**Kick-off: low-profile hobby servo**

We supply a large maker of ready-to-run model cars, which also sells small robot kits. It needs a low-profile RC servo for shallow bays where a standard-height one will not fit. We plan for 200,000 a year. The customer reopens the price every year, so the servo must suit automated production and leave us a choice of sources. It is a middle-priced product: strong and precise enough to justify itself, with no luxury.

**What it fits**
- Panel opening 41 × 20.5 mm. Four grommet holes, 4.4 mm across, on 49 × 9.8 mm.
- Output on the long centre line, 14.05 mm from the nearer pair of holes. Horn with the 25-tooth, 5.9 mm spline and an M3 screw that needs 4 mm of thread.
- Three-wire lead, leaving below the panel at the output end, with sockets for 0.64 mm square pins at 2.54 mm pitch.
- Command pulses of 0.5 to 2.5 ms every 20 ms, for 90° each way.

**What it must do at 6 V**
- Give 0.94 N m stalled, drawing no more than 10.2 W.
- Withstand 0.98 N m at the output.
- Work intermittently with 1.6 kg on a 20 mm horn.
- Turn 60° unloaded in 0.15 s or less.
- Show no more than 1° of play at the horn.
- Survive a horn blocked for two minutes, and being driven past its travel.

**Limits**
- Height 32 mm overall, output included, with no more than 16 mm below the mounting ears.
- Mass 45 g with the lead.
- Air up to 50 °C, with vibration, dust and the odd splash.
- The robot kits run indoors, so a harsh whine is not acceptable.

Processes, materials and suppliers are open.

The designer's answer:

**Fitting a motor under 32 mm**

The opening sets the case at 40.5 × 20 mm, which leaves 0.25 mm a side. With 1 mm side walls I have 18 mm inside, so the largest sensible motor is 16 mm across. The choice is how it lies. On its side it takes 16 mm of height. Standing, a can 11 mm long takes 11. The standing layout comes to 28.9 mm at the spline's tip, and a lying motor would make that 33.9, over the limit. So the motor stands at one end, parallel to the output, with the gears on a deck above it. The position sensor and control board share the space under the output.

I specify a neodymium motor that stalls at 4.5 mN m and 1.8 A on 6 V, which is strong for its size. Its resistance is 6 / 1.8 = 3.3 ohm. Another 0.2 ohm of lead, bridge and shunt brings the stall to 1.7 A, 10.2 W and 4.25 mN m.

**The ratio has a narrow window**

I assume 0.77 efficiency for four spur stages in stiff grease. Torque then needs at least 0.94 / (0.00425 × 0.77) = 287 to 1. Speed, leaving out the time to start, allows at most 21,900 rpm / 66.7 rpm = 328 to 1. I settle on 294.

Three stages would need 6.6 to 1 each. On a 13-tooth, module 0.4 last pinion that means an 86-tooth wheel 34 mm across, in a 20 mm case. Four stages fit: 9:46, 11:49 and 12:48 at module 0.3, then 13:42 at module 0.4. The output wheel is 17.2 mm across its tips. The pinions are shifted outward and the wheels inward by equal amounts, so the centre distances stay standard.

All axes lie on the centre line. Gears 1 and 3 turn one above the other on a centre pin, 11 mm from the output. Gear 2 turns on an outer pin 9 mm further on, which lands almost over the motor pinion. Moving that pin sideways past the pinion takes about 3.5 mm, and the second wheel's 7.5 mm radius would then reach 11 mm from the centre line, through the wall. So the pin stands in a raised boss over the motor pinion, and the second wheel is shaped like a hat to pass over it.

**Tooth loads choose the metals**

In thin grease the efficiency may reach 0.81 and the stall 1.01 N m, so I size for that.

- *Last mesh:* 1.01 / 0.0084 = 120 N at the teeth. On a 2.9 mm face and an equivalent radius of 0.68 mm this gives about 1,550 MPa of contact pressure. The third mesh, at 43 N on 1.5 mm, is close to that. Both need hardened steel.
- *Second wheel:* 11 N on a 1.1 mm face, about 83 MPa at the root. Half-hard brass yields near 300 MPa, so the roots hold, and it hobs fast.
- *First wheel:* 3.2 N on a 1 mm face, about 26 MPa at the root with a form factor of 0.4. Acetal yields near 65 MPa, or about 40 at 60 °C, so it carries that in a stall, and it runs quietly where the teeth are fastest.

The third wheel and the three compound pinions are 16MnCr5, turned, hobbed and case-hardened. The motor pinion is brass. Each compound pinion's teeth are turned down at one end to stubs that press into its wheel. Acetal would creep and slip on such a press, so the first wheel has moulded ribs between the stubs to carry the torque.

The output gear combines wheel, spline, stop lug and a blind, flatted socket for the sensor drive. Turning alone cannot make the last two. At this volume I metal-injection mould it in stainless 420, turn the bearing seats, tap the M3 hole and harden the teeth.

**Holding the output straight**

Two 6 × 10 ball bearings carry the output. The lower one, 2.5 mm wide, sits inside the gear's hub and rides on a hollow spigot of the deck, so it adds no height and the sensor shaft passes through it. The upper one has rubber seals, as an open one would let dust from the shaft's gap into the gears. That makes it 3 mm wide and the servo 0.5 mm taller, and a raised ring on the case covers it. With a 20 mm horn at stall, the tooth load puts 92 N on the lower bearing and the horn 36 N. With the separating force that makes about 130 N, against a static rating near 200 N.

The bearings sit in two different mouldings. Eight crush ribs on the deck's lip, each 0.03 mm into the upper case, centre one on the other without play.

The centre pin loads its lower end with 65 N, but the motor's face leaves only about 1 mm of depth there. On a bare 1.5 mm pin that is 43 MPa in warm nylon. A 5 mm brass bush brings it to 13 MPa.

**Case, sensor and wiring**

The case is three mouldings in 30 % glass-filled nylon. An aluminium middle section would shed heat better, but it weighs more and needs machining, which works against the yearly price talks. Four 1.7 × 18 screws from below clamp all three and form their threads in the upper case.

A 5 kilohm potentiometer presses into the deck from below. An acetal key joins its shaft to the output gear, so no gear play comes between output and sensor. A steel lug meets two case ribs at 95° each way, beyond the commanded 90°. The stalled motor pushes there with 1.01 / 0.0063 = 160 N, so each rib has a web behind it.

The board lies under the potentiometer, whose three pins solder straight into it. Two slack wires run to the motor, and no wire crosses a moving joint. The board holds the current at 0.6 A after two seconds above that level. An elastomer strain relief is squeezed in a notch across the lower seam.

**Order of assembly**

Motor and potentiometer press into the middle case from below. With the gear side up, the motor screws, pins, gear 1, gear 2, output and gear 3 go in from above, then grease and the upper case. Turned over, the case takes the board, which is soldered from the open side. The bottom cover follows, and its foam pad presses the board onto its ledges. For service, the same four screws release both covers.

**Check against the brief**

The fuse and new motor asked for below are not yet in the model that follows, and both hold up its release.

- *Stall torque 0.94 N m:* not shown with the motor at room temperature, as 0.96 N m in stiff grease is only 2 % over, on an assumed efficiency that has to be measured. Missed in air at 50 °C: the winding's resistance is then 12 % higher, and the stall falls to about 0.86 N m. The motor must give 0.94 / (294 × 0.77) = 0.00415 N m at 50 °C on just under 1.7 A, behind the fuse. Fewer turns of thicker wire would cost torque per ampere, so it takes a stronger motor, not a rewound one. To be tested hot, as the 0.77 is assumed.
- *Power 10.2 W:* the stalled motor alone takes all of it, 6 V × 1.7 A, and the electronics add about 0.06 W. So it depends on the board holding the motor's current a little under 1.7 A, above all with a cold motor, which would draw more.
- *Withstand 0.98 N m:* sized for 1.01. To be tested, especially the brass wheel's wear under repeated stalls.
- *1.6 kg on 20 mm:* needs 0.31 N m. 0.6 A gives 0.34, but only at that assumed 0.77, so this is open too: below 0.71 the board must allow a higher lasting current, with more heat. Motor temperature at 50 °C is to be tested.
- *Speed:* 0.13 s once running. Missed from a standstill, at about 0.17 s: the rotor, 4 g and 12 mm across, has 72 g mm² of inertia, and bringing it to 2,290 rad/s with 4.25 mN m costs about 0.04 s. As 0.15 − 0.135 leaves 0.015 s for the start, the rotor may have only 0.015 × 0.00425 / 2,290 kg m², or 28 g mm². That points to a coreless type, at a higher price; samples must show whether one of 16 × 11 mm also gives the stall torque asked for above.
- *Play:* estimated at 0.75°, to be tested.
- *Blocked horn:* missed. 0.6 A makes 1.2 W of heat, but this depends on the firmware, as there is no fuse: if it fails, a lasting 10 W in this small case can burn someone or start a fire. The board needs a resettable fuse that opens under such a stall without the firmware, yet carries 1.7 A for two seconds and a lasting 0.6 A in air at 50 °C; its size has to be worked out, and its resistance costs torque. To be tested.
- *Travel 90° each way:* met, as the stops stand 5° beyond it. The response to the pulses depends on the firmware and is to be tested.
- *Overtravel:* hard stops at 95°, but survival is not shown. At full speed the rotor carries 0.19 J, which the motor's stall torque would need about 9° of output travel to absorb, and a hard stop gives far less. The firmware must brake ahead of the stops, and the peak load on ribs and teeth has to be worked out in case it doesn't. Impact at full speed is then to be tested.
- *Height:* met, 28.9 mm of 32 overall, and 14.3 mm of 16 below the ears.
- *Mass:* estimated at 40 g, to be weighed.
- *Mounting, horn and plug:* the sizes are met: 4.4 mm holes on 49 × 9.8 mm, the output 24.5 − 10.45 = 14.05 mm from the nearer pair, a 25-tooth, 5.9 mm spline, 5 mm of M3 thread for the 4 needed, and sockets for 0.64 mm pins at 2.54 mm. The lead leaves at the output end, 11.6 mm below the ears. The fillet under the ears reaches 41.5 mm, so the panel must sit against the grommets, not the ears. The strain relief stands out 5.8 mm and has to go through the opening first, with the servo tilted. To be tried.
- *Vibration and whine:* to be tested.
- *Dust and splash:* missed. The shaft passes the case with 0.13 mm a side and no lip seal, which would add a part and drag. The customer has yet to say whether the servo may go without; if not, the case's ring must take one. Behind that gap the upper bearing's rubber seals hold dust and drops back, for a little drag, but water can still creep along the shaft inside the slip-fitted ring. The seams need a splash test.
- *Price and production:* not costed. The lead and the motor's wires are soldered at the bench, which is hard to automate. The bearings and the outer pin are standard, and the screws are common types. The centre pin's 11 mm is not a standard dowel length. The motor is not a catalogue type, and it is our weak point in supply. It needs a second maker, and the wires a fixture for robot soldering, both to be quoted.

design.py (build123d, millimetres) builds the pieces and their assembly, and ends with product, the parts list, where each made piece names the folder of its shop programs. Its other words: bodies: what moves as one, the first standing still; joins: how the copies of a body hold; joints: a tree, each at 0 in the pose drawn; stops: copies that meet at the end of a range; couples: gears, screws, belts and cables; cables: drawn only; order: each copy with the way it comes from, and how far; show: about six seconds of the product at work; yearly: how many are made in a year; spec: the ratings, loads, sizes and flows of such a product; drives: what moves each axis; tools: tool points with their payload. Part 1 of 2:

FILE: design.py
"""Low-profile hobby servo: 0.94 N m at 6 V, four spur stages, 25-tooth output."""
import math

from build123d import *


# Case sizes: x along the case, y across it, z up the output shaft from the bottom face.
LENGTH, WIDTH, CORNER_R = 40.5, 20, 0.8  # standard servo bay, 41 x 20.5
COVER_Z, SEAM_Z, TOP_Z = 3, 9.6, 24  # top of the cover, of the middle band, of the upper case
DRAFT = 0.6
WALL, END_WALL = 1, 1.2
LIP_PLAY = 0.1  # a side, between the case sections
SEAM_BREAK = 0.1
CRUSH_R, CRUSH_H, CRUSH, CRUSH_PITCH = 0.4, 2.4, 0.03, (27, 8)  # eight crush ribs on the upper lip centre the upper case without play

# Gear train, greased for life: (module, teeth, profile shift, backlash, which comes off the wheel), 294 : 1 in all
MOTOR_PINION, WHEEL_1 = (0.3, 9, 0.4, 0), (0.3, 46, -0.4, 0.06)
PINION_1, WHEEL_2 = (0.3, 11, 0.4, 0), (0.3, 49, -0.4, 0.03)
PINION_2, WHEEL_3 = (0.3, 12, 0.4, 0), (0.3, 48, -0.4, 0.03)
PINION_3, OUTPUT_WHEEL = (0.4, 13, 0.5, 0), (0.4, 42, -0.5, 0.04)
PRESSURE_ANGLE, TOOTH_LEAD_IN = 20, 0.2


def centres(pinion, wheel):
    return pinion[0] * (pinion[1] + wheel[1]) / 2


def tip_d(gear):
    module, teeth, shift, _ = gear
    return module * (teeth + 2 + 2 * shift)


def root_d(gear):
    return tip_d(gear) - 4.5 * gear[0]


# Axes, all on the centre line
OUTPUT_X = -LENGTH / 2 + 9.8
CENTRE_X = OUTPUT_X + centres(PINION_3, OUTPUT_WHEEL)
OUTER_X = CENTRE_X + centres(PINION_2, WHEEL_3)
MOTOR_X = CENTRE_X + centres(MOTOR_PINION, WHEEL_1)
TRAVEL = 95  # each way, from the centre to a hard stop

# Levels of the train, (from, to); wheels that pass each other are drawn 0.3 or more apart, and float 0.15
DECK, MOTOR_Z = (11.9, 13.2), 12.2  # the motor's face is let into the deck
MOTOR_PINION_Z = (13.3, 14.8)
WHEEL_1_Z, PINION_1_Z = (13.4, 14.4), (13.35, 16.1)
WHEEL_2_Z, PINION_2_Z = (14.75, 15.85), (17.7, 21.9)
WHEEL_3_Z, PINION_3_Z = (19.35, 20.85), (16.15, 20.9)
OUTPUT_WHEEL_Z = (16.15, 19.05)
END_PLAY, THRUST_GAP = 0.1, 0.05  # of a shaft; at a gear's thrust face

# Pins, bushes and the seats of the compound gears
PIN_D, CENTRE_PIN_L, OUTER_PIN_L = 1.5, 11, 6.8  # each is pressed in below, and its upper end slips into a bush
PIN_HOLE_D, PIN_POCKET_D, PIN_END_PLAY = PIN_D + 0.02, 1.8, 0.25
GEAR_BORE = PIN_D + 0.03
SMALL_SEAT_D, LARGE_SEAT_D = 3.5, 5
PINION_HUB_D, PINION_HUB_L = 2.8, 0.95  # carries the second gear's bore up past the resultant of its two tooth forces
# Interference on the diameter: stub teeth in brass and in acetal, two ground seats, a dowel and the motor's shaft in brass; a bush or ring, and a pin, in a moulding
METAL_PRESS, ACETAL_PRESS, GROUND_PRESS, FINE_PRESS, MOTOR_PRESS = 0.04, 0.07, 0.02, 0.01, 0.02
MOULDED_PRESS, PIN_PRESS = 0.03, 0.015
SEAT_RIB_D, SEAT_RIB_PLAY = 3, 0.03  # ribs in the first wheel's bore: across their tips, and each one's play between two stubs
SEAT_LEAD_IN, LEAD_IN, BORE_LEAD_IN = 0.3, 0.15, 0.1  # chamfers of bearing seats, gear seats and pin holes
# Each bush: its seat's diameter, its length and its bore
PIN_BUSH, PIN_BUSH_Z = (3, 2, PIN_HOLE_D), PINION_3_Z[1] + THRUST_GAP
OUTER_BUSH, OUTER_BUSH_Z = (4, 1, PIN_HOLE_D), PINION_2_Z[1] + END_PLAY
DECK_BUSH = (5, 1.1, PIN_D - FINE_PRESS)  # spreads the 65 N of the centre pin at stall: 13 MPa in the deck
BUSH_WALL, BUSH_PROUD = 1.1, 0.1
HAT_D, HAT_BORE, HAT_CHAMFER, HAT_Z = 9.4, 7.5, 0.3, (17.75, 19.05)  # crown of the second wheel
TOWER_D, TOWER_Z = 6.8, PINION_2_Z[0] - THRUST_GAP  # carries the outer pin, over the motor pinion
THRUST_PAD_D, THRUST_PAD_H, WHEEL_CLEAR = 3, 0.2, 0.3
UPPER_BUSHES = [(CENTRE_X, PIN_BUSH, PIN_BUSH_Z), (OUTER_X, OUTER_BUSH, OUTER_BUSH_Z)]
OUTER_PIN_Z = OUTER_BUSH_Z + OUTER_BUSH[1] - END_PLAY - OUTER_PIN_L

# Output shaft
SPLINE_TEETH, SPLINE_D, SPLINE_ROOT_D = 25, 5.9, 5.15  # standard 25T servo spline
SPLINE_LAND, SPLINE_Z, SPLINE_CHAMFER, SPLINE_RUN_OUT = 0.1, (25.7, 28.9), 0.2, 0.5
HORN_SCREW, HORN_TAP_DRILL, HORN_SINK_D = 3, 2.5, 3.2  # M3 horn screw
HORN_THREAD_L, HORN_DRILL_L = 5, 6.6
BEARING_BORE, BEARING_D, BEARING_W, SEALED_W = 6, 10, 2.5, 3  # MR106, open below and with rubber seals above
INNER_RING_D, BEARING_RELIEF_D, BEARING_RELIEF = 6.9, 8.4, 0.2
LOWER_BEARING_Z, UPPER_BEARING_Z = 14.8, 21.1
BEARING_SEAT_Z, NECK_Z = UPPER_BEARING_Z + SEALED_W, UPPER_BEARING_Z - END_PLAY  # the case screws never clamp the balls
JOURNAL_D, RECESS_D, SPIGOT_D = BEARING_BORE - 0.01, BEARING_D - 0.01, BEARING_BORE - 0.03  # the outer rings are pressed in and the inner ones slip on
NECK_D, HUB_D, SPIGOT_Z = 6.8, 14.6, LOWER_BEARING_Z + BEARING_W - 0.1
STOP_R, STOP_LUG_D, STOP_LUG_Z = 6.3, 2, 20.75

# Sensor key: an acetal sleeve between output gear and potentiometer
# Each section is a circle, cut back at both sides and by a flat toward +y: (diameter, width, axis to flat)
SOCKET, SOCKET_Z = (5.2, 4.6, 2), (LOWER_BEARING_Z + BEARING_W + BEARING_RELIEF, 20.5)
KEY_PRESS = 0.06
KEY, KEY_L = (SOCKET[0] + KEY_PRESS, SOCKET[1] + KEY_PRESS, 1.8), 2.95  # pressed in by its round and its sides; its flat wall stands free
KEY_GRIP = 0.03  # so far that wall stands into the shaft's flat: it springs back, which leaves no play

# Upper case
SLOPES = ((-17.6, 20.8), (15.5, 20.3))  # each end: x where it leaves the top, z where it meets the end wall
EDGE_R = 0.35
EAR_Z, EAR_SPAN, EAR_W, EAR_R, EAR_ROOT_R = (14.3, 16.6), 54.4, 17.9, 0.9, 0.9
EAR_UNDER_R = 0.6
MOUNT_PITCH, MOUNT_D, MOUNT_GAP = (49, 9.8), 4.4, 2.3  # standard servo mounting holes, for rubber grommets
EAR_RIB_SPAN, EAR_RIB_W, EAR_RIB_H, EAR_RIB_R = 52, 1.3, 0.8, 0.45
UNDER_EAR_X, UNDER_EAR_STEP = 19.2, 0.04
PLATEAU_X, PLATEAU_W, PLATEAU_Z = -16.4, 17.5, 24.4
RIBS, RIB_PITCH, RIB_W, RIB_Z, RIB_R = 6, 3, 0.85, 24.8, 0.2
FINS = ((-18.35, 22.4), (18, 20.7))  # each end: x of the knee, z of the foot
FIN_END_X = 20.05
RING_D, RING_Z, SHAFT_HOLE_D = 11.6, 25.3, 6.25  # the ring covers the sealed bearing and stays 0.4 under the spline
PAD_X, PAD_W, PAD_Z = (1.5, 13.6), 17.7, 24.9
OVAL_X, OVAL, OVAL_DEPTH = 7.7, (9.1, 14.8), 0.25
DIMPLE_X, DIMPLE_D, DIMPLE_DEPTH, PIP_D = 10.5, 3.1, 0.2, 0.8  # a gate here would leave a stub, so the mould is gated at an ear's end
CEILING_Z, SLOPE_WALL = 22.8, 1.5  # the second measured along z
GEAR_ROOM_D, GEAR_ROOM_Z = 17.7, 19.5
BEARING_BOSS_D, SHOULDER_D = 12.2, 7.6
STOP_RIB_Y, STOP_RIB_Z = 5, 19.4
STOP_WEB_Y, STOP_WEB_L = 6, 3.1  # backs each stop against the stalled motor

# Case screws
SCREW_D, SCREW_L, SCREW_HEAD, SCREW_PITCH = 1.7, 18, (3.2, 1.4), (35.9, 15.4)
SCREW_SEAT_Z, SCREW_HEAD_ROOM, SCREW_CLEAR = 1.5, 3.4, 1.9
SCREW_MOUTH, SCREW_PILOT, PILOT_Z = 2, 1.4, (14.6, 20.3)
POST_R = 1.85

# Bottom cover
STEP_X, STEP_DEPTH = 15.75, 0.9
FLOOR, LIP_H, LIP_T = 1, 0.8, 0.8

# Motor
MOTOR_D, MOTOR_L, MOTOR_CAP, MOTOR_PLAY = 16, 11, 1.5, 0.2
MOTOR_BOSS_D, MOTOR_BOSS_H, MOTOR_SHAFT_D = 4, 1, 1
ARMATURE_D, ARMATURE_Z, AIR_GAP = 12, (-9.6, -2.4), 0.2
MOTOR_SCREW_D, MOTOR_SCREW_L, MOTOR_SCREW_HEAD, MOTOR_SCREW_PITCH = 1.6, 2.5, (3.2, 1.3), 11
MOTOR_SCREW_CLEAR, MOTOR_THREAD_L = 1.8, 2.1
MOTOR_TAG_ANGLE, MOTOR_TAG_L, MOTOR_TAG_Z = 140, 1.3, 2.2
TAG_W, TAG_T = 1.2, 0.3
MOTOR_SEAT_D, PINION_ROOM_Z = MOTOR_BOSS_D - MOULDED_PRESS, 15.1  # the tight seat sets the centres of the first mesh

# Potentiometer
POT_BODY = (11, 10, 4.2)
POT_BUSH_D, POT_BUSH_H, POT_SHAFT_D, POT_FLAT, POT_FLAT_Z = 4, 2.8, 3, 1, (17, 20.2)  # one flat, toward +y at mid-track: it fits one way only
POT_PIN_W, POT_PIN_Z, POT_WIPER_DEPTH = 0.6, (3.4, 8.6), 2
POT_CHEEK_X, POT_CHEEK_H, POT_PLAY = (-12.5, -5.5), 2.4, 0.04
POT_SEAT_D, POT_WAY_D = POT_BUSH_D - MOULDED_PRESS, POT_SHAFT_D + 0.4
KEY_BORE = (POT_SHAFT_D + 2 * KEY_PRESS, POT_SHAFT_D + KEY_PRESS)  # oblong: it closes as the key is pressed in, and its sides still clear the shaft

# Board and its holes
BOARD_X, BOARD_W, BOARD_Z, BOARD_T, BOARD_PLAY = (-18, -0.2), 17.6, 4.2, 0.8, 0.15
LEDGE_X, LEDGE_W = (-13.5, -3.5), 0.9
WIRE_PITCH = 2.54
LEAD_PAD_X, POT_PAD_X, PAD_HOLE_D = -13.3, -2.2, 0.9
MOTOR_PADS = [(-6.2, 7.1), (-8.6, 7.1)]
FOAM, FOAM_R, FOAM_X, FOAM_SQUEEZE = (6, 7, 2), 1, -7.5, 0.3
FOAM_Z, FOAM_RIBS, FOAM_RIB_W, FOAM_RIB_PITCH = BOARD_Z - (1 - FOAM_SQUEEZE) * FOAM[2], 3, 0.9, 2.2

# Strain relief; sections are (across, along the shaft)
RELIEF_Z = 2.7
RELIEF_COLLAR, RELIEF_COLLAR_L, RELIEF_R = (7.4, 4.6), 1.2, 0.5
RELIEF_ROOT, RELIEF_TIP, RELIEF_L = (6.6, 3.7), (4.8, 2.4), 5.8
RELIEF_NECK, RELIEF_FLANGE, RELIEF_FLANGE_L = (5.4, 2.7), (7.2, 3.2), 0.8
RELIEF_NOTCH = (5.4, 2.2)  # the cover squeezes the neck onto the cores

# Lead and plug: standard JR servo plug, three sockets at 2.54
WIRE_D = 1.2
LEAD_PLAY = 0.1  # to thread the strain relief on
PLUG_L, PLUG_W, PLUG_H, PLUG_GRIP_W, PLUG_GRIP_X = 13.6, 7.6, 2.5, 8.1, 8.6
PLUG_WINDOW_X, PLUG_TONGUE_W, PLUG_SKIN, PLUG_MOUTH = (3.2, 5.1), 1.5, 0.45, 0.9
CONTACT, CONTACT_X = 1.5, (0.8, 11.5)
PLUG_AT, PLUG_HEADING, PLUG_TILT = (-50.9, -4.7, 0.5), 50, 7

LYING = Location((0, 0, WIDTH / 2), (90, 0, 0))
UP, DOWN = [0, -1, 0], [0, 1, 0]
ON_BASE = (Align.CENTER, Align.CENTER, Align.MIN)
HANGING = (Align.CENTER, Align.CENTER, Align.MAX)


def level(z):
    return Plane.XY.offset(z)


def height(span):
    return span[1] - span[0]


def teeth_sketch(gear, z):
    """Involute teeth at height z, the first tooth on +x."""
    module, teeth, shift, backlash = gear
    pressure = math.radians(PRESSURE_ANGLE)
    base, root, tip = module * teeth / 2 * math.cos(pressure), root_d(gear) / 2, tip_d(gear) / 2
    at_pitch = (math.pi / 2 + 2 * shift * math.tan(pressure) - backlash / module) / teeth

    def half_tooth(r):
        roll = math.acos(min(base / r, 1))
        return at_pitch + (math.tan(pressure) - pressure) - (math.tan(roll) - roll)

    def point(tooth, r, angle):
        turn = angle + 2 * math.pi * tooth / teeth
        return r * math.cos(turn), r * math.sin(turn)

    foot = max(base, root)
    flank = [(r, half_tooth(r)) for r in (foot, 0.6 * foot + 0.4 * tip, tip)]
    half_foot = half_tooth(foot)
    with BuildSketch(level(z)) as sketch:
        with BuildLine():
            for k in range(teeth):
                rising, falling = ([point(k, r, side * a) for r, a in flank] for side in (-1, 1))
                ThreePointArc(*rising)
                ThreePointArc(rising[-1], point(k, tip, 0), falling[-1])
                ThreePointArc(*falling)
                Line(point(k, root, half_foot), point(k + 1, root, -half_foot))
                if base > root:
                    Line(point(k, root, -half_foot), rising[0])
                    Line(falling[0], point(k, root, half_foot))
        make_face()
    return sketch.sketch


def drafted_block(length, width, radius, z0, z1, draft=DRAFT):
    """A rounded block that has its sizes at z0 and narrows toward z1; a negative draft widens it."""
    with BuildPart() as block:
        for z, less in ((z0, 0), (z1, abs(z1 - z0) * math.tan(math.radians(draft)))):
            with BuildSketch(level(z)):
                if radius:
                    RectangleRounded(length - 2 * less, width - 2 * less, radius - less)
                else:
                    Rectangle(length - 2 * less, width - 2 * less)
        loft(ruled=True)
    return block.part


def inside(z0, z1, inset=0, post_r=POST_R, draft=DRAFT):
    """The inside of the case round its four screw posts, drafted from z0 to z1; inset shrinks it all round."""
    r, beyond = post_r + inset, 4
    with BuildPart() as room:
        add(drafted_block(LENGTH - 2 * (END_WALL + inset), WIDTH - 2 * (WALL + inset), 0, z0, z1, draft))
        with GridLocations(SCREW_PITCH[0] + beyond, SCREW_PITCH[1] + beyond, 2, 2):
            add(drafted_block(beyond + 2 * r, beyond + 2 * r, r, z0, z1, -draft), mode=Mode.SUBTRACT)
    return room.part


def roof_sketch(top, drop=0):
    """Side view of the upper case with both slopes, these lowered by drop and cut off at top."""
    points = []
    for (x, z), side in zip(SLOPES, (-1, 1)):
        fall = (TOP_Z - z) / (LENGTH / 2 - abs(x))
        far = LENGTH / 2 + 1
        points.append([(side * far, 0), (side * far, z - drop - fall), (x + side * (TOP_Z - drop - top) / fall, top)])
    with BuildSketch(Plane.XZ) as sketch:
        Polygon(*points[1], *points[0][::-1], align=None)
    return sketch.sketch


def top_rib(*points):
    """One rib of the top, from its side view, with rounded edges."""
    with BuildPart() as rib:
        with BuildSketch(Plane.XZ):
            Polygon(*points, align=None)
        extrude(amount=RIB_W / 2, both=True)
        fillet([e for e in rib.edges() if abs(e.center().Y) > RIB_W / 4 and e.center().Z > points[0][1] + 0.1], RIB_R)
    return rib.part


def mounting_ears():
    """Both ears with their open holes and ribs, as one bar through the case."""
    wall_x = LENGTH / 2 - (EAR_Z[1] + EAR_ROOT_R - SEAM_Z) * math.tan(math.radians(DRAFT)) - 0.02
    under_x = LENGTH / 2 - (EAR_Z[0] - SEAM_Z) * math.tan(math.radians(DRAFT)) - UNDER_EAR_STEP - 0.02
    with BuildPart() as rib:
        with BuildSketch(level(EAR_Z[0] + 1)):
            SlotOverall(EAR_RIB_SPAN, EAR_RIB_W)
        extrude(amount=height(EAR_Z) - 1 + EAR_RIB_H)
        fillet(rib.edges().group_by(Axis.Z)[-1], EAR_RIB_R)
    with BuildPart() as ears:
        with BuildSketch(level(EAR_Z[0])) as plan:
            RectangleRounded(EAR_SPAN, EAR_W, EAR_R)
            with GridLocations(*MOUNT_PITCH, 2, 2):
                Circle(MOUNT_D / 2, mode=Mode.SUBTRACT)
            with GridLocations(EAR_SPAN, MOUNT_PITCH[1], 2, 2):
                Rectangle(EAR_SPAN - MOUNT_PITCH[0], MOUNT_GAP, mode=Mode.SUBTRACT)
        extrude(amount=height(EAR_Z) + EAR_ROOT_R, taper=DRAFT)
        with BuildSketch(Plane.XZ):
            with Locations([(side * (wall_x + 5), EAR_Z[1] + 5) for side in (-1, 1)]):
                RectangleRounded(10, 10, EAR_ROOT_R)
        extrude(amount=WIDTH, both=True, mode=Mode.SUBTRACT)
        # Blends under the ears
        with BuildSketch(Plane.XZ):
            with Locations((0, EAR_Z[0])):
                Rectangle(2 * (under_x + EAR_UNDER_R), EAR_UNDER_R, align=(Align.CENTER, Align.MAX))
            with Locations([(side * (under_x + EAR_UNDER_R), EAR_Z[0] - EAR_UNDER_R) for side in (-1, 1)]):
                Circle(EAR_UNDER_R, mode=Mode.SUBTRACT)
        extrude(amount=EAR_W / 2, both=True)
        add(rib.part)
    return ears.part


def label_pad():
    """The wedge beside the ribs."""
    with BuildPart() as pad:
        with BuildSketch(Plane.XZ):
            Polygon((PAD_X[0], TOP_Z - 1), (PAD_X[1], TOP_Z - 1), (PAD_X[1], TOP_Z), (PAD_X[0], PAD_Z), align=None)
        extrude(amount=PAD_W / 2, both=True)
        fillet(pad.edges().filter_by(Axis.Y).sort_by(Axis.Z)[-1], RIB_R)
    return pad.part


def pad_plane(x, depth=0):
    fall = (PAD_Z - TOP_Z) / height(PAD_X)
    return Plane((x, 0, PAD_Z - fall * (x - PAD_X[0]) - depth), x_dir=(1, 0, -fall), z_dir=(fall, 0, 1))


def under_ears():
    """What the mould's core takes off both ends, below the ears."""
    shrunk = 2 * ((EAR_Z[0] - SEAM_Z) * math.tan(math.radians(DRAFT)) + UNDER_EAR_STEP)
    with BuildPart() as relief:
        with BuildSketch(level(EAR_Z[0])):
            with GridLocations(2 * UNDER_EAR_X + 4, 0, 2, 1):
                Rectangle(4, WIDTH + 2)
        extrude(amount=SEAM_Z - EAR_Z[0] - 1)
        with BuildSketch(level(EAR_Z[0])):
            RectangleRounded(LENGTH - shrunk, WIDTH - shrunk, CORNER_R)
        extrude(amount=SEAM_Z - EAR_Z[0] - 1, taper=DRAFT, mode=Mode.SUBTRACT)
    return relief.part


def gear_room():
    """The hollow of the upper case, with the bosses and stop ribs that hang into it."""
    stop_x = OUTPUT_X + STOP_R * math.sin(math.radians(TRAVEL - 90)) + STOP_LUG_D / 2
    with BuildPart() as room:
        add(inside(SEAM_Z, CEILING_Z))
        extrude(roof_sketch(CEILING_Z, SLOPE_WALL), amount=WIDTH, both=True, mode=Mode.INTERSECT)
        with BuildSketch(level(SEAM_Z)):
            with Locations((OUTPUT_X, 0)):
                Circle(GEAR_ROOM_D / 2)
        extrude(amount=GEAR_ROOM_Z - SEAM_Z, taper=DRAFT)
        bosses = [(x, d + 2 * BUSH_WALL, z + BUSH_PROUD) for x, (d, _, _), z in UPPER_BUSHES]
        for x, d, z in [(OUTPUT_X, BEARING_BOSS_D, UPPER_BEARING_Z), *bosses]:
            with Locations((x, 0, z)):
                Cylinder(d / 2, TOP_Z - z, align=ON_BASE, mode=Mode.SUBTRACT)
        with BuildSketch(level(TOP_Z)):
            with Locations((stop_x + END_WALL / 2, 0)), GridLocations(0, 2 * STOP_RIB_Y + 6, 1, 2):
                Rectangle(END_WALL + 2 * (TOP_Z - STOP_LUG_Z) * math.tan(math.radians(DRAFT)), 6)
        extrude(amount=STOP_RIB_Z - TOP_Z, taper=DRAFT, mode=Mode.SUBTRACT)
        with BuildSketch(level(TOP_Z)):
            with Locations((stop_x + END_WALL / 2, 0)), GridLocations(0, 2 * STOP_WEB_Y, 1, 2):
                Rectangle(STOP_WEB_L, END_WALL, align=(Align.MIN, Align.CENTER))
        extrude(amount=STOP_RIB_Z - TOP_Z, taper=DRAFT, mode=Mode.SUBTRACT)
    return room.part


def bearing_seat():
    """The stepped bore of the upper bearing, whose shoulder touches the outer ring only."""
    seat_r, mouth, seat_z = (BEARING_D - MOULDED_PRESS) / 2, UPPER_BEARING_Z, BEARING_SEAT_Z
    with BuildPart() as seat:
        with BuildSketch(Plane.XZ):
            Polygon((0, mouth), (seat_r + SEAT_LEAD_IN, mouth), (seat_r, mouth + SEAT_LEAD_IN), (seat_r, seat_z), (SHOULDER_D / 2, seat_z),
                    (SHOULDER_D / 2, seat_z + BEARING_RELIEF), (SHAFT_HOLE_D / 2, seat_z + BEARING_RELIEF), (SHAFT_HOLE_D / 2, RING_Z),
                    (0, RING_Z), align=None)
        revolve(axis=Axis.Z)
    return seat.part


def make_upper_case():
    (left_knee, left_foot), (right_knee, right_foot) = FINS
    root = TOP_Z - 5
    long_rib = top_rib((-FIN_END_X - 0.05, root), (PAD_X[0] + 0.6, root), (PAD_X[0] + 0.6, RIB_Z), (left_knee, RIB_Z), (-FIN_END_X, left_foot))
    fin = top_rib((PAD_X[1] + 0.5, root), (FIN_END_X + 0.05, root), (FIN_END_X, right_foot), (right_knee, TOP_Z), (PAD_X[1] + 0.5, TOP_Z))
    ears, pad, relief, room, seat = mounting_ears(), label_pad(), under_ears(), gear_room(), bearing_seat()
    dimple_r = (DIMPLE_D**2 / 4 + DIMPLE_DEPTH**2) / (2 * DIMPLE_DEPTH)
    with BuildPart() as case:
        with BuildSketch(level(SEAM_Z)):
            RectangleRounded(LENGTH, WIDTH, CORNER_R)
        extrude(amount=TOP_Z - SEAM_Z + 1, taper=DRAFT)
        extrude(roof_sketch(TOP_Z), amount=WIDTH, both=True, mode=Mode.INTERSECT)
        fillet([e for e in case.edges() if e.center().Z > EAR_Z[1] + 3 and abs(e.center().Y) > 1], EDGE_R)
        add(relief, mode=Mode.SUBTRACT)
        add(ears)
        # Plateau, ribs, fins, ring and label pad
        with Locations((PLATEAU_X, 0, PLATEAU_Z)):
            Box(PAD_X[0] + 0.5 - PLATEAU_X, PLATEAU_W, 1, align=(Align.MIN, Align.CENTER, Align.MAX))
        with GridLocations(0, RIB_PITCH, 1, RIBS):
            add([long_rib, fin])
        with Locations((OUTPUT_X, 0, RING_Z)):
            Cylinder(RING_D / 2, 1, align=HANGING)
        add(pad)
        with BuildSketch(pad_plane(OVAL_X, OVAL_DEPTH)):
            Ellipse(OVAL[0] / 2, OVAL[1] / 2)
        extrude(amount=1, dir=(0, 0, 1), mode=Mode.SUBTRACT)
        with Locations(pad_plane(DIMPLE_X, OVAL_DEPTH + DIMPLE_DEPTH).offset(dimple_r)):
            Sphere(dimple_r, rotation=(90, 0, 0), mode=Mode.SUBTRACT)
        with Locations(pad_plane(DIMPLE_X, OVAL_DEPTH + 0.05).origin):
            Cone(PIP_D / 2 + 0.1, PIP_D / 2 - 0.1, 0.5, align=HANGING)
        # Inside: room, bearing seat, bush seats and screw pilots
        add(room, mode=Mode.SUBTRACT)
        with Locations((OUTPUT_X, 0, 0)):
            add(seat, mode=Mode.SUBTRACT)
        for x, (d, length, _), z in UPPER_BUSHES:
            with Locations((x, 0, z + BUSH_PROUD)):
                Cylinder(d / 2, length - BUSH_PROUD, align=ON_BASE, mode=Mode.SUBTRACT)
                Cone(d / 2 + LEAD_IN, d / 2, LEAD_IN, align=ON_BASE, mode=Mode.SUBTRACT)
        with Locations((CENTRE_X, 0, PIN_BUSH_Z)):
            Cylinder(PIN_POCKET_D / 2, MOTOR_Z + CENTRE_PIN_L + PIN_END_PLAY - PIN_BUSH_Z, align=ON_BASE, mode=Mode.SUBTRACT)
        with Locations((0, 0, PILOT_Z[0])), GridLocations(*SCREW_PITCH, 2, 2):
            Cone(SCREW_MOUTH / 2, SCREW_CLEAR / 2, PILOT_Z[0] - SEAM_Z, align=HANGING, mode=Mode.SUBTRACT)
            Cone(SCREW_CLEAR / 2, SCREW_PILOT / 2, SEAT_LEAD_IN, align=ON_BASE, mode=Mode.SUBTRACT)
            Cylinder(SCREW_PILOT / 2, height(PILOT_Z), align=ON_BASE, mode=Mode.SUBTRACT)
    return case.part


def relief_notch():
    """The way of the strain relief through the end wall, across the lower seam."""
    with BuildPart() as notch:
        with Locations((-LENGTH / 2, 0, RELIEF_Z)):
            Box(2 * END_WALL + 0.4, *RELIEF_NOTCH)
    return notch.part


def motor_pocket(z0, z1):
    """The room round the motor's can, drafted from z0 to z1."""
    with BuildPart() as pocket:
        with BuildSketch(level(z0)):
            with Locations((MOTOR_X, 0)):
                Circle(MOTOR_D / 2 + MOTOR_PLAY)
        extrude(amount=z1 - z0, taper=DRAFT)
    return pocket.part


def electronics_room():
    """The hollow of the middle case, with the ribs that hold the board and the potentiometer."""
    step_z, rib_x = SEAM_Z - WALL, MOTOR_X - MOTOR_D / 2 - 2 * MOTOR_PLAY
    cheek_y, cheek_z = (POT_BODY[1] + POT_PLAY) / 2, DECK[0] - POT_CHEEK_H
    with BuildPart() as room:
        add(inside(COVER_Z, step_z))
        add(inside(step_z, DECK[0], LIP_PLAY + LIP_T))
        # Cross rib, and the floor under the deck bush
        with BuildSketch(level(step_z + 0.5)):
            with Locations((rib_x - WALL / 2, 0)):
                Rectangle(WALL, WIDTH)
        extrude(amount=4, mode=Mode.SUBTRACT)
        with Locations((CENTRE_X, 0, MOTOR_Z)):
            Cylinder(DECK_BUSH[0] / 2 + BUSH_WALL, WALL, align=HANGING, mode=Mode.SUBTRACT)
        add(motor_pocket(step_z, MOTOR_Z))
        # Cheeks that clock the potentiometer
        with BuildSketch(Plane.YZ.offset(POT_CHEEK_X[0])):
            with BuildLine():
                Polyline((cheek_y, DECK[1]), (cheek_y, cheek_z + SEAT_LEAD_IN), (cheek_y + SEAT_LEAD_IN, cheek_z), (cheek_y + WALL, cheek_z),
                         (cheek_y + WALL, DECK[1]), close=True)
            make_face()
            mirror(about=Plane.YZ)
        extrude(amount=height(POT_CHEEK_X), dir=(1, 0, 0), mode=Mode.SUBTRACT)
        # Ledges over the board, and stops at its end
        ribs = [(x, BOARD_Z + BOARD_T) for x in LEDGE_X] + [(BOARD_X[1] + BOARD_PLAY + WALL / 2, BOARD_Z)]
        for x, z in ribs:
            with BuildSketch(level(step_z)):
                with Locations((x, 0)), GridLocations(0, WIDTH - 2 * WALL, 1, 2):
                    Rectangle(WALL, 2 * LEDGE_W)
            extrude(amount=z - step_z, taper=DRAFT, mode=Mode.SUBTRACT)
    return room.part


def pin_tower():
    """The raised boss of the outer pin, cut back for the first wheel."""
    with BuildPart() as tower:
        with BuildSketch(level(DECK[1])):
            with Locations((OUTER_X, 0)):
                Circle(TOWER_D / 2)
            with Locations((CENTRE_X, 0)):
                Circle(tip_d(WHEEL_1) / 2 + WHEEL_CLEAR, mode=Mode.SUBTRACT)
        extrude(amount=TOWER_Z - THRUST_PAD_H - DECK[1], taper=DRAFT)
        with Locations((OUTER_X, 0, TOWER_Z)):
            Cylinder(THRUST_PAD_D / 2, 2 * THRUST_PAD_H, align=HANGING)
    return tower.part


def crush_ribs():
    """Two on each side of the lip, with tapered tips."""
    span_x, span_y = (size - 2 * (wall + CRUSH_R - CRUSH) for size, wall in ((LENGTH, END_WALL), (WIDTH, WALL)))
    top_r = CRUSH_R - CRUSH_H * math.tan(math.radians(DRAFT))
    with BuildPart() as ribs:
        for pitch in ((CRUSH_PITCH[0], span_y), (span_x, CRUSH_PITCH[1])):
            with GridLocations(*pitch, 2, 2):
                with Locations((0, 0, SEAM_Z)):
                    Cone(CRUSH_R, top_r, CRUSH_H, align=ON_BASE)
                with Locations((0, 0, SEAM_Z + CRUSH_H)):
                    Cone(top_r, CRUSH_R / 2, 2 * SEAT_LEAD_IN, align=ON_BASE)
    return ribs.part


def make_middle_case():
    room, tower, notch, ribs = electronics_room(), pin_tower(), relief_notch(), crush_ribs()
    pin_r, bush_r, pot_r = (PIN_D - PIN_PRESS) / 2, DECK_BUSH[0] / 2, POT_SEAT_D / 2
    with BuildPart() as case:
        with BuildSketch(level(COVER_Z)):
            RectangleRounded(LENGTH, WIDTH, CORNER_R)
        extrude(amount=SEAM_Z - COVER_Z, taper=DRAFT)
        chamfer(case.edges().group_by(Axis.Z)[-1], SEAM_BREAK)
        # The deck rises into the upper case and locates it
        add(inside(SEAM_Z, DECK[1], LIP_PLAY))
        chamfer(case.edges().group_by(Axis.Z)[-1], SEAT_LEAD_IN)
        add([room, notch], mode=Mode.SUBTRACT)
        add([tower, ribs])
        # Spigot of the lower bearing, bored for the potentiometer
        with Locations((OUTPUT_X, 0, DECK[1])):
            Cylinder(INNER_RING_D / 2, LOWER_BEARING_Z - DECK[1], align=ON_BASE)
            Cylinder(SPIGOT_D / 2, SPIGOT_Z - DECK[1], align=ON_BASE)
        chamfer(case.edges().filter_by(GeomType.CIRCLE).filter_by(lambda e: e.arc_center.X < 0).sort_by(Axis.Z)[-1], SEAT_LEAD_IN)
        with Locations((OUTPUT_X, 0, DECK[0])):
            Cylinder(POT_WAY_D / 2, SPIGOT_Z - DECK[0], align=ON_BASE, mode=Mode.SUBTRACT)
            Cylinder(pot_r, POT_BUSH_H + END_PLAY, align=ON_BASE, mode=Mode.SUBTRACT)
            Cone(pot_r + SEAT_LEAD_IN, pot_r, SEAT_LEAD_IN, align=ON_BASE, mode=Mode.SUBTRACT)
        # Seats of the deck bush and the outer pin
        for x, r, floor, mouth in ((CENTRE_X, bush_r, MOTOR_Z, DECK[1]), (OUTER_X, pin_r, OUTER_PIN_Z, TOWER_Z)):
            with Locations((x, 0, mouth)):
                Cylinder(r, mouth - floor, align=HANGING, mode=Mode.SUBTRACT)
                Cone(r, r + BORE_LEAD_IN, BORE_LEAD_IN, align=HANGING, mode=Mode.SUBTRACT)
        # Motor seat and screw holes
        with Locations((MOTOR_X, 0, MOTOR_Z)):
            Cylinder(MOTOR_SEAT_D / 2, PINION_ROOM_Z - MOTOR_Z, align=ON_BASE, mode=Mode.SUBTRACT)
            Cone(MOTOR_SEAT_D / 2 + LEAD_IN, MOTOR_SEAT_D / 2, LEAD_IN, align=ON_BASE, mode=Mode.SUBTRACT)
            with GridLocations(0, MOTOR_SCREW_PITCH, 1, 2):
                Cylinder(MOTOR_SCREW_CLEAR / 2, DECK[1] - MOTOR_Z, align=ON_BASE, mode=Mode.SUBTRACT)
        with GridLocations(*SCREW_PITCH, 2, 2):
            Cylinder(SCREW_CLEAR / 2, SEAM_Z, align=ON_BASE, mode=Mode.SUBTRACT)
    return case.part


def make_bottom_cover():
    step_r = SCREW_PITCH[0] / 2 - STEP_X
    notch, pocket = relief_notch(), motor_pocket(COVER_Z + LIP_H, FLOOR)
    with BuildPart() as cover:
        with BuildSketch(level(COVER_Z)):
            RectangleRounded(LENGTH, WIDTH, CORNER_R)
        extrude(amount=-COVER_Z, taper=DRAFT)
        fillet(cover.edges().group_by(Axis.Z)[0], RIB_R)
        chamfer(cover.edges().group_by(Axis.Z)[-1], SEAM_BREAK)
        # Corner steps for the screw heads
        with BuildSketch():
            with GridLocations(SCREW_PITCH[0] + 10 - 2 * step_r, SCREW_PITCH[1] + 10 - 2 * step_r, 2, 2):
                RectangleRounded(10, 10, step_r)
        extrude(amount=STEP_DEPTH, mode=Mode.SUBTRACT)
        # Lip, hollow and screw seats
        add(inside(COVER_Z, COVER_Z + LIP_H, LIP_PLAY, draft=5))
        add(inside(COVER_Z + LIP_H, FLOOR, LIP_PLAY + LIP_T, step_r), mode=Mode.SUBTRACT)
        with Locations((-LENGTH / 2 + END_WALL, 0, FLOOR)):
            Box(2, RELIEF_FLANGE[0] + 0.3, 4, align=(Align.MIN, Align.CENTER, Align.MIN), mode=Mode.SUBTRACT)
        add([notch, pocket], mode=Mode.SUBTRACT)
        with GridLocations(*SCREW_PITCH, 2, 2):
            Cylinder(SCREW_HEAD_ROOM / 2, SCREW_SEAT_Z, align=ON_BASE, mode=Mode.SUBTRACT)
            Cylinder(SCREW_CLEAR / 2, COVER_Z, align=ON_BASE, mode=Mode.SUBTRACT)
        # Ribs under the foam pad
        with BuildSketch(level(FLOOR)):
            with Locations((FOAM_X, 0)), GridLocations(FOAM_RIB_PITCH, 0, FOAM_RIBS, 1):
                Rectangle(FOAM_RIB_W, FOAM[1])
        extrude(amount=FOAM_Z - FLOOR, taper=DRAFT)
    return cover.part


def spline_outline():
    """Corners of the spline's vee teeth, one tooth on +y."""
    points = []
    for k in range(2 * SPLINE_TEETH):
        r = (SPLINE_ROOT_D if k % 2 else SPLINE_D) / 2
        for side in (-1, 1):
            angle = math.pi / 2 + math.pi * k / SPLINE_TEETH + side * SPLINE_LAND / 2 / r
            points.append((r * math.cos(angle), r * math.sin(angle)))
    return points


def shaft_profile():
    """The turned shaft of the output gear, (radius, z) from the neck to the spline's end."""
    journal = JOURNAL_D / 2
    return [(NECK_D / 2, NECK_Z), (journal, NECK_Z), (journal, SPLINE_Z[1] - SPLINE_CHAMFER), (journal - SPLINE_CHAMFER, SPLINE_Z[1])]


def recess_profile():
    """The seat of the lower bearing under the output gear, (radius, z) from the axis to the hub's face."""
    seat_z, seat_r = LOWER_BEARING_Z + BEARING_W, RECESS_D / 2
    return [
        (0, seat_z + BEARING_RELIEF), (BEARING_RELIEF_D / 2, seat_z + BEARING_RELIEF), (BEARING_RELIEF_D / 2, seat_z),
        (seat_r, seat_z), (seat_r, LOWER_BEARING_Z + SEAT_LEAD_IN), (seat_r + SEAT_LEAD_IN, LOWER_BEARING_Z),
    ]


def flatted(section, z):
    """A circle at height z, cut back at both sides and by one flat toward +y."""
    d, width, flat = section
    with BuildSketch(level(z)) as sketch:
        Circle(d / 2)
        with Locations((0, flat)):
            Rectangle(width, 2 * d, align=(Align.CENTER, Align.MAX), mode=Mode.INTERSECT)
    return sketch.sketch


def output_body(recess, shaft):
    """Hub, wheel, neck and stop lug of the output gear, with the socket of the sensor key, between two turned profiles."""
    with BuildPart() as body:
        extrude(teeth_sketch(OUTPUT_WHEEL, OUTPUT_WHEEL_Z[0]), amount=height(OUTPUT_WHEEL_Z))
        Cylinder(HUB_D / 2 - 1, 2 * OUTPUT_WHEEL_Z[1], mode=Mode.SUBTRACT)
        with BuildSketch(Plane.XZ):
            Polygon(*recess, (HUB_D / 2, recess[-1][1]), (HUB_D / 2, OUTPUT_WHEEL_Z[1]), (NECK_D / 2, OUTPUT_WHEEL_Z[1]), *shaft, (0, shaft[-1][1]), align=None)
        revolve(axis=Axis.Z)
        with Locations((-STOP_R, 0, OUTPUT_WHEEL_Z[1])):
            Cylinder(STOP_LUG_D / 2, STOP_LUG_Z - OUTPUT_WHEEL_Z[1], align=ON_BASE)
        extrude(flatted(SOCKET, SOCKET_Z[0]), amount=height(SOCKET_Z), mode=Mode.SUBTRACT)
        chamfer([e for e in body.edges().filter_by_position(Axis.Z, SOCKET_Z[0] - 0.01, SOCKET_Z[0] + 0.01) if math.hypot(*tuple(e @ 0.5)[:2]) < NECK_D / 2], LEAD_IN)
    return body.part


def make_output_gear():
    body = output_body(recess_profile(), shaft_profile())
    with BuildPart() as spline_gaps:
        with BuildSketch(level(SPLINE_Z[0])):
            Circle(SPLINE_D)
            Polygon(*spline_outline(), align=None, mode=Mode.SUBTRACT)
        extrude(amount=height(SPLINE_Z))
        with Locations((0, 0, SPLINE_Z[0])):
            Cone(BEARING_BORE / 2 + 0.05, SPLINE_ROOT_D / 2 - 0.05, SPLINE_RUN_OUT, align=ON_BASE, mode=Mode.SUBTRACT)
    with BuildPart() as gear:
        add(body)
        add(spline_gaps.part, mode=Mode.SUBTRACT)
        # Hole for the horn screw
        with Locations((0, 0, SPLINE_Z[1])):
            Cylinder(HORN_TAP_DRILL / 2, HORN_DRILL_L, align=HANGING, mode=Mode.SUBTRACT)
            Cylinder(HORN_SCREW / 2, HORN_THREAD_L, align=HANGING, mode=Mode.SUBTRACT)
            Cone(HORN_SCREW / 2, HORN_SINK_D / 2, (HORN_SINK_D - HORN_SCREW) / 2, align=HANGING, mode=Mode.SUBTRACT)
    return gear.part


def make_sensor_key():
    """The potentiometer's shaft enters at z = 0."""
    with BuildPart() as key:
        extrude(flatted(KEY, 0), amount=KEY_L)
        chamfer(key.edges().group_by(Axis.Z)[-1], LEAD_IN)
        with BuildSketch():
            SlotOverall(*KEY_BORE)
            with Locations((0, POT_FLAT - KEY_GRIP)):
                Rectangle(2 * POT_SHAFT_D, POT_SHAFT_D, align=(Align.CENTER, Align.MAX), mode=Mode.INTERSECT)
        extrude(amount=KEY_L, mode=Mode.SUBTRACT)
        chamfer(key.faces().sort_by(Axis.Z)[0].inner_wires()[0].edges(), SEAT_LEAD_IN)
    return key.part


def pinion(gear, hub_l, teeth_l, seat_d, seat_l):
    """From z = 0 up: a plain hub if it has one, the teeth, and the seat, where they are turned down to stubs that grip the wheel as a straight knurl."""
    shoulder, length = hub_l + teeth_l, hub_l + teeth_l + seat_l
    bore_r, seat_r, tip_r, blank_r = GEAR_BORE / 2, seat_d / 2, tip_d(gear) / 2, tip_d(gear) / 2 + TOOTH_LEAD_IN
    hub = [(PINION_HUB_D / 2, 0), (PINION_HUB_D / 2, hub_l)] if hub_l else []
    with BuildPart() as part:
        extrude(teeth_sketch(gear, 0), amount=length)
        with BuildSketch(Plane.XZ):
            Polygon((bore_r, BORE_LEAD_IN), (bore_r + BORE_LEAD_IN, 0), *hub, (tip_r - TOOTH_LEAD_IN, hub_l), (blank_r, hub_l + 2 * TOOTH_LEAD_IN),
                    (blank_r, shoulder), (seat_r, shoulder), (seat_r, length - LEAD_IN), (seat_r - LEAD_IN, length),
                    (bore_r + BORE_LEAD_IN, length), (bore_r, length - BORE_LEAD_IN), align=None)
        revolve(axis=Axis.Z, mode=Mode.INTERSECT)
    return part.part


# Each pinion: teeth, length of the hub and of the teeth, diameter and length of the seat
FIRST_PINION = (PINION_1, 0, PINION_1_Z[1] - WHEEL_1_Z[1], SMALL_SEAT_D + METAL_PRESS, WHEEL_1_Z[1] - PINION_1_Z[0])
SECOND_PINION = (PINION_2, PINION_HUB_L, PINION_2_Z[1] - PINION_HUB_L - HAT_Z[1], SMALL_SEAT_D + METAL_PRESS, HAT_Z[1] - PINION_2_Z[0])
THIRD_PINION = (PINION_3, 0, WHEEL_3_Z[0] - PINION_3_Z[0], LARGE_SEAT_D + GROUND_PRESS, PINION_3_Z[1] - WHEEL_3_Z[0])


def make_first_pinion():
    return pinion(*FIRST_PINION)


def make_second_pinion():
    return pinion(*SECOND_PINION)


def make_third_pinion():
    return pinion(*THIRD_PINION)


def make_motor_pinion():
    bore_r = (MOTOR_SHAFT_D - MOTOR_PRESS) / 2
    with BuildPart() as part:
        extrude(teeth_sketch(MOTOR_PINION, 0), amount=height(MOTOR_PINION_Z))
        Cylinder(bore_r, height(MOTOR_PINION_Z), align=ON_BASE, mode=Mode.SUBTRACT)
        Cone(bore_r + BORE_LEAD_IN, bore_r, BORE_LEAD_IN, align=ON_BASE, mode=Mode.SUBTRACT)
    return part.part


def make_first_wheel():
    """Its bore is pressed onto the pinion's stubs, and ribs between them carry the torque."""
    bore_r, rib_r = (SMALL_SEAT_D + METAL_PRESS - ACETAL_PRESS) / 2, SEAT_RIB_D / 2
    mouth_r, stubs = bore_r + BORE_LEAD_IN, teeth_sketch((*PINION_1[:3], -SEAT_RIB_PLAY), 0)
    with BuildPart() as wheel:
        extrude(teeth_sketch(WHEEL_1, 0), amount=height(WHEEL_1_Z))
        with BuildSketch():
            add(stubs)
            Circle(bore_r, mode=Mode.INTERSECT)
            Circle(rib_r)
        extrude(amount=height(WHEEL_1_Z), mode=Mode.SUBTRACT)
        with Locations((0, 0, height(WHEEL_1_Z))):
            Cone(rib_r, mouth_r, mouth_r - rib_r, align=HANGING, mode=Mode.SUBTRACT)
    return wheel.part


def make_second_wheel():
    hollow, top = (z - WHEEL_2_Z[0] for z in HAT_Z)
    with BuildPart() as wheel:
        extrude(teeth_sketch(WHEEL_2, 0), amount=height(WHEEL_2_Z))
        Cylinder(HAT_D / 2, top, align=ON_BASE)
        chamfer(wheel.edges().group_by(Axis.Z)[-1], HAT_CHAMFER)
        Cylinder(HAT_BORE / 2, hollow, align=ON_BASE, mode=Mode.SUBTRACT)
        Cylinder(SMALL_SEAT_D / 2, top, align=ON_BASE, mode=Mode.SUBTRACT)
        chamfer(wheel.edges().group_by(Axis.Z)[-1].sort_by(SortBy.RADIUS)[0], LEAD_IN)
    return wheel.part


def make_third_wheel():
    with BuildPart() as wheel:
        extrude(teeth_sketch(WHEEL_3, 0), amount=height(WHEEL_3_Z))
        Cylinder(LARGE_SEAT_D / 2, height(WHEEL_3_Z), align=ON_BASE, mode=Mode.SUBTRACT)
        Cone(LARGE_SEAT_D / 2 + LEAD_IN, LARGE_SEAT_D / 2, LEAD_IN, align=ON_BASE, mode=Mode.SUBTRACT)
    return wheel.part


def bush(seat_d, length, bore):
    """It is pressed in toward +z. Its outside has a fine straight knurl, whose crests stand 0.1 over the diameter and are drawn plain"""
    with BuildPart() as part:
        Cylinder((seat_d + MOULDED_PRESS) / 2, length, align=ON_BASE)
        chamfer(part.edges().group_by(Axis.Z)[-1], BORE_LEAD_IN)
        Cylinder(bore / 2, length, align=ON_BASE, mode=Mode.SUBTRACT)
        Cone(bore / 2 + BORE_LEAD_IN, bore / 2, BORE_LEAD_IN, align=ON_BASE, mode=Mode.SUBTRACT)
    return part.part


def make_pin_bush():
    return bush(*PIN_BUSH)


def make_outer_bush():
    return bush(*OUTER_BUSH)


def make_deck_bush():
    return bush(*DECK_BUSH)


def lead_slot(length):
    """The way of the three cores through the strain relief, narrowest at its tip."""
    with BuildPart() as slot:
        for x in (0, length):
            more = LEAD_PLAY + 2 * x * math.tan(math.radians(DRAFT))
            with BuildSketch(Plane.YZ.offset(x - RELIEF_L)):
                SlotOverall(3 * WIRE_D + more, WIRE_D + more)
        loft(ruled=True)
    return slot.part


def make_strain_relief():
    """Its origin lies on the outside of the case's end wall, and the lead leaves along -x."""
    with BuildPart() as relief:
        for x, section in ((-RELIEF_L, RELIEF_TIP), (-RELIEF_COLLAR_L, RELIEF_ROOT)):
            with BuildSketch(Plane.YZ.offset(x)):
                RectangleRounded(*section, RELIEF_R)
        loft()
        for x, section, length in ((-RELIEF_COLLAR_L, RELIEF_COLLAR, RELIEF_COLLAR_L), (0, RELIEF_NECK, END_WALL), (END_WALL, RELIEF_FLANGE, RELIEF_FLANGE_L)):
            with BuildSketch(Plane.YZ.offset(x)):
                RectangleRounded(*section, RELIEF_R)
            extrude(amount=length)
        add(lead_slot(RELIEF_L + END_WALL + RELIEF_FLANGE_L), mode=Mode.SUBTRACT)
    return relief.part


# The board's outline and holes in case coordinates
BOARD_NOTCH = (-SCREW_PITCH[0] / 2 + POST_R + BOARD_PLAY, SCREW_PITCH[1] / 2 - POST_R - BOARD_PLAY)
LEAD_PADS = [(LEAD_PAD_X, k * WIRE_PITCH) for k in (1, 0, -1)]  # ground, supply, signal
POT_PADS = [(POT_PAD_X, k * WIRE_PITCH) for k in (1, 0, -1)]  # 3.3 V, wiper, ground


def board_sketch():
    with BuildSketch() as sketch:
        with Locations((BOARD_X[0], 0)):
            Rectangle(height(BOARD_X), BOARD_W, align=(Align.MIN, Align.CENTER))
        with Locations([(BOARD_NOTCH[0] - 4, side * (BOARD_NOTCH[1] + 4)) for side in (-1, 1)]):
            RectangleRounded(8, 8, 1, mode=Mode.SUBTRACT)
    return sketch.sketch


def make_control_board():
    with BuildPart() as board:
        extrude(board_sketch(), amount=BOARD_T)
        with Locations(LEAD_PADS + MOTOR_PADS + POT_PADS):
            Cylinder(PAD_HOLE_D / 2, BOARD_T, align=ON_BASE, mode=Mode.SUBTRACT)
    return board.part


def make_foam_pad():
    """At its free thickness; fitted, it presses the board against its ledges."""
    with BuildPart() as pad:
        with BuildSketch():
            RectangleRounded(FOAM[0], FOAM[1], FOAM_R)
        extrude(amount=FOAM[2])
    return pad.part


# Bought parts


def make_motor():
    """The front face lies on z = 0."""
    with BuildPart() as motor:
        Cylinder(MOTOR_D / 2, MOTOR_L - MOTOR_CAP, align=HANGING)
        fillet(motor.edges().group_by(Axis.Z)[-1], 0.4)
        Cylinder(MOTOR_D / 2 - 0.3, MOTOR_L, align=HANGING)  # end cap with the brushes and the rear bearing
        Cylinder(MOTOR_BOSS_D / 2, MOTOR_BOSS_H, align=ON_BASE)
        chamfer(motor.edges().group_by(Axis.Z)[-1], BORE_LEAD_IN)
        for side in (-1, 1):
            with Locations(Rot(0, 0, side * MOTOR_TAG_ANGLE) * Pos(MOTOR_D / 2, 0, MOTOR_TAG_Z - MOTOR_Z)):
                Box(2 * MOTOR_TAG_L, TAG_W, TAG_T)  # solder tag
        with Locations((0, 0, sum(ARMATURE_Z) / 2)):
            Cylinder(ARMATURE_D / 2 + AIR_GAP, height(ARMATURE_Z) + 2 * AIR_GAP, mode=Mode.SUBTRACT)
        with Locations((0, 0, MOTOR_BOSS_H)):
            Cylinder(MOTOR_SHAFT_D / 2 + 0.015, MOTOR_L + MOTOR_BOSS_H, align=HANGING, mode=Mode.SUBTRACT)  # an anvil backs the shaft while the pinion is pressed on
        with GridLocations(0, MOTOR_SCREW_PITCH, 1, 2):
            Cylinder(MOTOR_SCREW_D / 2, MOTOR_THREAD_L, align=HANGING, mode=Mode.SUBTRACT)
    return motor.part

def make_motor_rotor():
    with BuildPart() as rotor:
        with Locations((0, 0, MOTOR_PINION_Z[1] - MOTOR_Z)):
            Cylinder(MOTOR_SHAFT_D / 2, MOTOR_PINION_Z[1] - MOTOR_Z + MOTOR_L - 0.4, align=HANGING)
        with Locations((0, 0, sum(ARMATURE_Z) / 2)):
            Cylinder(ARMATURE_D / 2, height(ARMATURE_Z))
    return rotor.part


def make_potentiometer():
    """The face that lies under the deck is z = 0."""
    with BuildPart() as pot:
        Box(*POT_BODY, align=HANGING)
        fillet(pot.edges().filter_by(Axis.Z), 1)
        Cylinder(POT_BUSH_D / 2, POT_BUSH_H, align=ON_BASE)
        chamfer(pot.edges().group_by(Axis.Z)[-1], LEAD_IN)
        # Three pins, bent down into the board
        with Locations((POT_PAD_X - OUTPUT_X + TAG_T / 2, 0, POT_PIN_Z[1] - DECK[0])), GridLocations(0, WIRE_PITCH, 1, 3):
            Box(POT_PAD_X - OUTPUT_X, POT_PIN_W, TAG_T, align=(Align.MAX, Align.CENTER, Align.MAX))
            Box(TAG_T, POT_PIN_W, height(POT_PIN_Z), align=(Align.MAX, Align.CENTER, Align.MAX))
        chamfer(pot.edges().filter_by(Axis.X).group_by(Axis.Z)[0], 0.2)
        with Locations((0, 0, -POT_WIPER_DEPTH - END_PLAY)):
            Cylinder(POT_SHAFT_D / 2 + 0.02, POT_BUSH_H + POT_WIPER_DEPTH + END_PLAY, align=ON_BASE, mode=Mode.SUBTRACT)
    return pot.part


def make_potentiometer_shaft():
    with BuildPart() as shaft:
        with Locations((0, 0, -POT_WIPER_DEPTH)):
            Cylinder(POT_SHAFT_D / 2, POT_FLAT_Z[1] - DECK[0] + POT_WIPER_DEPTH, align=ON_BASE)
        with Locations((0, POT_FLAT, POT_FLAT_Z[0] - DECK[0])):
            Box(POT_SHAFT_D, 1, height(POT_FLAT_Z), align=(Align.CENTER, Align.MIN, Align.MIN), mode=Mode.SUBTRACT)
        chamfer(shaft.edges().group_by(Axis.Z)[-1], SEAT_LEAD_IN)
    return shaft.part


def bearing_inner_ring(width):
    with BuildPart() as ring:
        Cylinder(INNER_RING_D / 2, width, align=ON_BASE)
        Hole(BEARING_BORE / 2)
        chamfer(ring.edges().filter_by(GeomType.CIRCLE).group_by(SortBy.RADIUS)[0], 0.1)
    return ring.part


def bearing_outer_ring(width):
    with BuildPart() as ring:
        Cylinder(BEARING_D / 2, width, align=ON_BASE)
        chamfer(ring.edges().filter_by(GeomType.CIRCLE), 0.15)
        Hole(INNER_RING_D / 2 + 0.03)
        with Locations((0, 0, 0), (0, 0, width)):
            Cylinder(BEARING_D / 2 - 0.55, 0.4, mode=Mode.SUBTRACT)  # balls, cage and seals lie back from the faces
    return ring.part


def make_bearing_inner_ring():
    return bearing_inner_ring(BEARING_W)


def make_bearing_outer_ring():
    return bearing_outer_ring(BEARING_W)


def make_sealed_inner_ring():
    return bearing_inner_ring(SEALED_W)


def make_sealed_outer_ring():
    return bearing_outer_ring(SEALED_W)


def dowel(length):
    with BuildPart() as pin:
        Cylinder(PIN_D / 2, length, align=ON_BASE)
        chamfer(pin.edges().filter_by(GeomType.CIRCLE), LEAD_IN)
    return pin.part


def make_centre_pin():
    return dowel(CENTRE_PIN_L)


def make_outer_pin():
    return dowel(OUTER_PIN_L)


def pan_screw(d, length, head_d, head_h, point):
    with BuildPart() as screw:
        Cylinder(head_d / 2, head_h, align=ON_BASE)
        fillet(screw.edges().group_by(Axis.Z)[-1], head_h / 2)
        Cylinder(d / 2, length, align=HANGING)
        chamfer(screw.edges().group_by(Axis.Z)[0], point)
        with Locations((0, 0, head_h)):
            for turn in (0, 90):
                Box(d, d / 4, head_h * 0.6, rotation=(0, 0, turn), align=HANGING, mode=Mode.SUBTRACT)  # cross recess
    return screw.part


def make_case_screw():
    return pan_screw(SCREW_D, SCREW_L, *SCREW_HEAD, point=0.6)


def make_motor_screw():
    return pan_screw(MOTOR_SCREW_D, MOTOR_SCREW_L, *MOTOR_SCREW_HEAD, point=0.2)


def make_plug_housing():
    """The mating face lies on x = 0, the underside on z = 0."""
    along = (Align.MIN, Align.CENTER, Align.CENTER)
    down = (Align.MIN, Align.CENTER, Align.MAX)
    with BuildPart() as plug:
        with BuildSketch():
            Rectangle(PLUG_L, PLUG_W, align=(Align.MIN, Align.CENTER))
            with Locations((PLUG_GRIP_X, 0)):
                Rectangle(PLUG_L - PLUG_GRIP_X, PLUG_GRIP_W, align=(Align.MIN, Align.CENTER))
        extrude(amount=PLUG_H)
        chamfer(plug.edges().filter_by(Axis.X).group_by(Axis.Z)[0], 0.2)
        # The top is sunk round three latch tongues
        with BuildSketch(level(PLUG_H)):
            with Locations((PLUG_WINDOW_X[0], 0)):
                Rectangle(PLUG_GRIP_X - PLUG_WINDOW_X[0], PLUG_GRIP_W, align=(Align.MIN, Align.CENTER))
            with Locations((PLUG_WINDOW_X[1], 0)), GridLocations(0, WIRE_PITCH, 1, 3):
                Rectangle(PLUG_L, PLUG_TONGUE_W, align=(Align.MIN, Align.CENTER), mode=Mode.SUBTRACT)
        extrude(amount=-PLUG_SKIN + 0.15, mode=Mode.SUBTRACT)
        with GridLocations(0, WIRE_PITCH, 1, 3):
            with Locations((0, 0, PLUG_H / 2)):
                Box(PLUG_L, PLUG_MOUTH, PLUG_MOUTH, align=along, mode=Mode.SUBTRACT)
            with Locations((CONTACT_X[0], 0, PLUG_H / 2)):
                Box(PLUG_L, CONTACT + 0.1, CONTACT + 0.1, align=along, mode=Mode.SUBTRACT)
            with Locations((PLUG_WINDOW_X[0], 0, PLUG_H)):
                Box(height(PLUG_WINDOW_X), CONTACT + 0.1, 1, align=down, mode=Mode.SUBTRACT)
    return plug.part


def make_plug_contact():
    along = (Align.MIN, Align.CENTER, Align.CENTER)
    with BuildPart() as contact:
        Box(height(CONTACT_X), CONTACT, CONTACT, align=along)
        with Locations((PLUG_WINDOW_X[1] - CONTACT_X[0] - 0.05, 0, 0)):
            Box(1.1, CONTACT - 0.2, CONTACT / 2 + 0.3, align=(Align.MAX, Align.CENTER, Align.MIN))  # catches behind the tongue
        Box(6, 0.7, 0.7, align=along, mode=Mode.SUBTRACT)  # for a standard 0.64 square pin
    return contact.part


def at(x, y, z, turn=0, flipped=False):
    """Places a piece in the case; turn is about the output's direction."""
    return LYING * Pos(x, y, z) * Rot(0, 0, turn) * Rot(180 if flipped else 0, 0, 0)


def spot(x, y, z, frame=LYING):
    return [round(v, 3) for v in (frame * Pos(x, y, z)).position]


def way(x, y, z, frame=LYING):
    return [round(b - a, 3) for a, b in zip(spot(0, 0, 0, frame), spot(x, y, z, frame))]


PLUG = Pos(PLUG_AT) * Rot(0, 0, PLUG_HEADING) * Rot(PLUG_TILT, 0, 0)
HALF_PITCH = 180 / PINION_2[1]  # turns the second pinion's gap toward its wheel
SCREWS = [(sx * SCREW_PITCH[0] / 2, sy * SCREW_PITCH[1] / 2) for sx in (-1, 1) for sy in (-1, 1)]
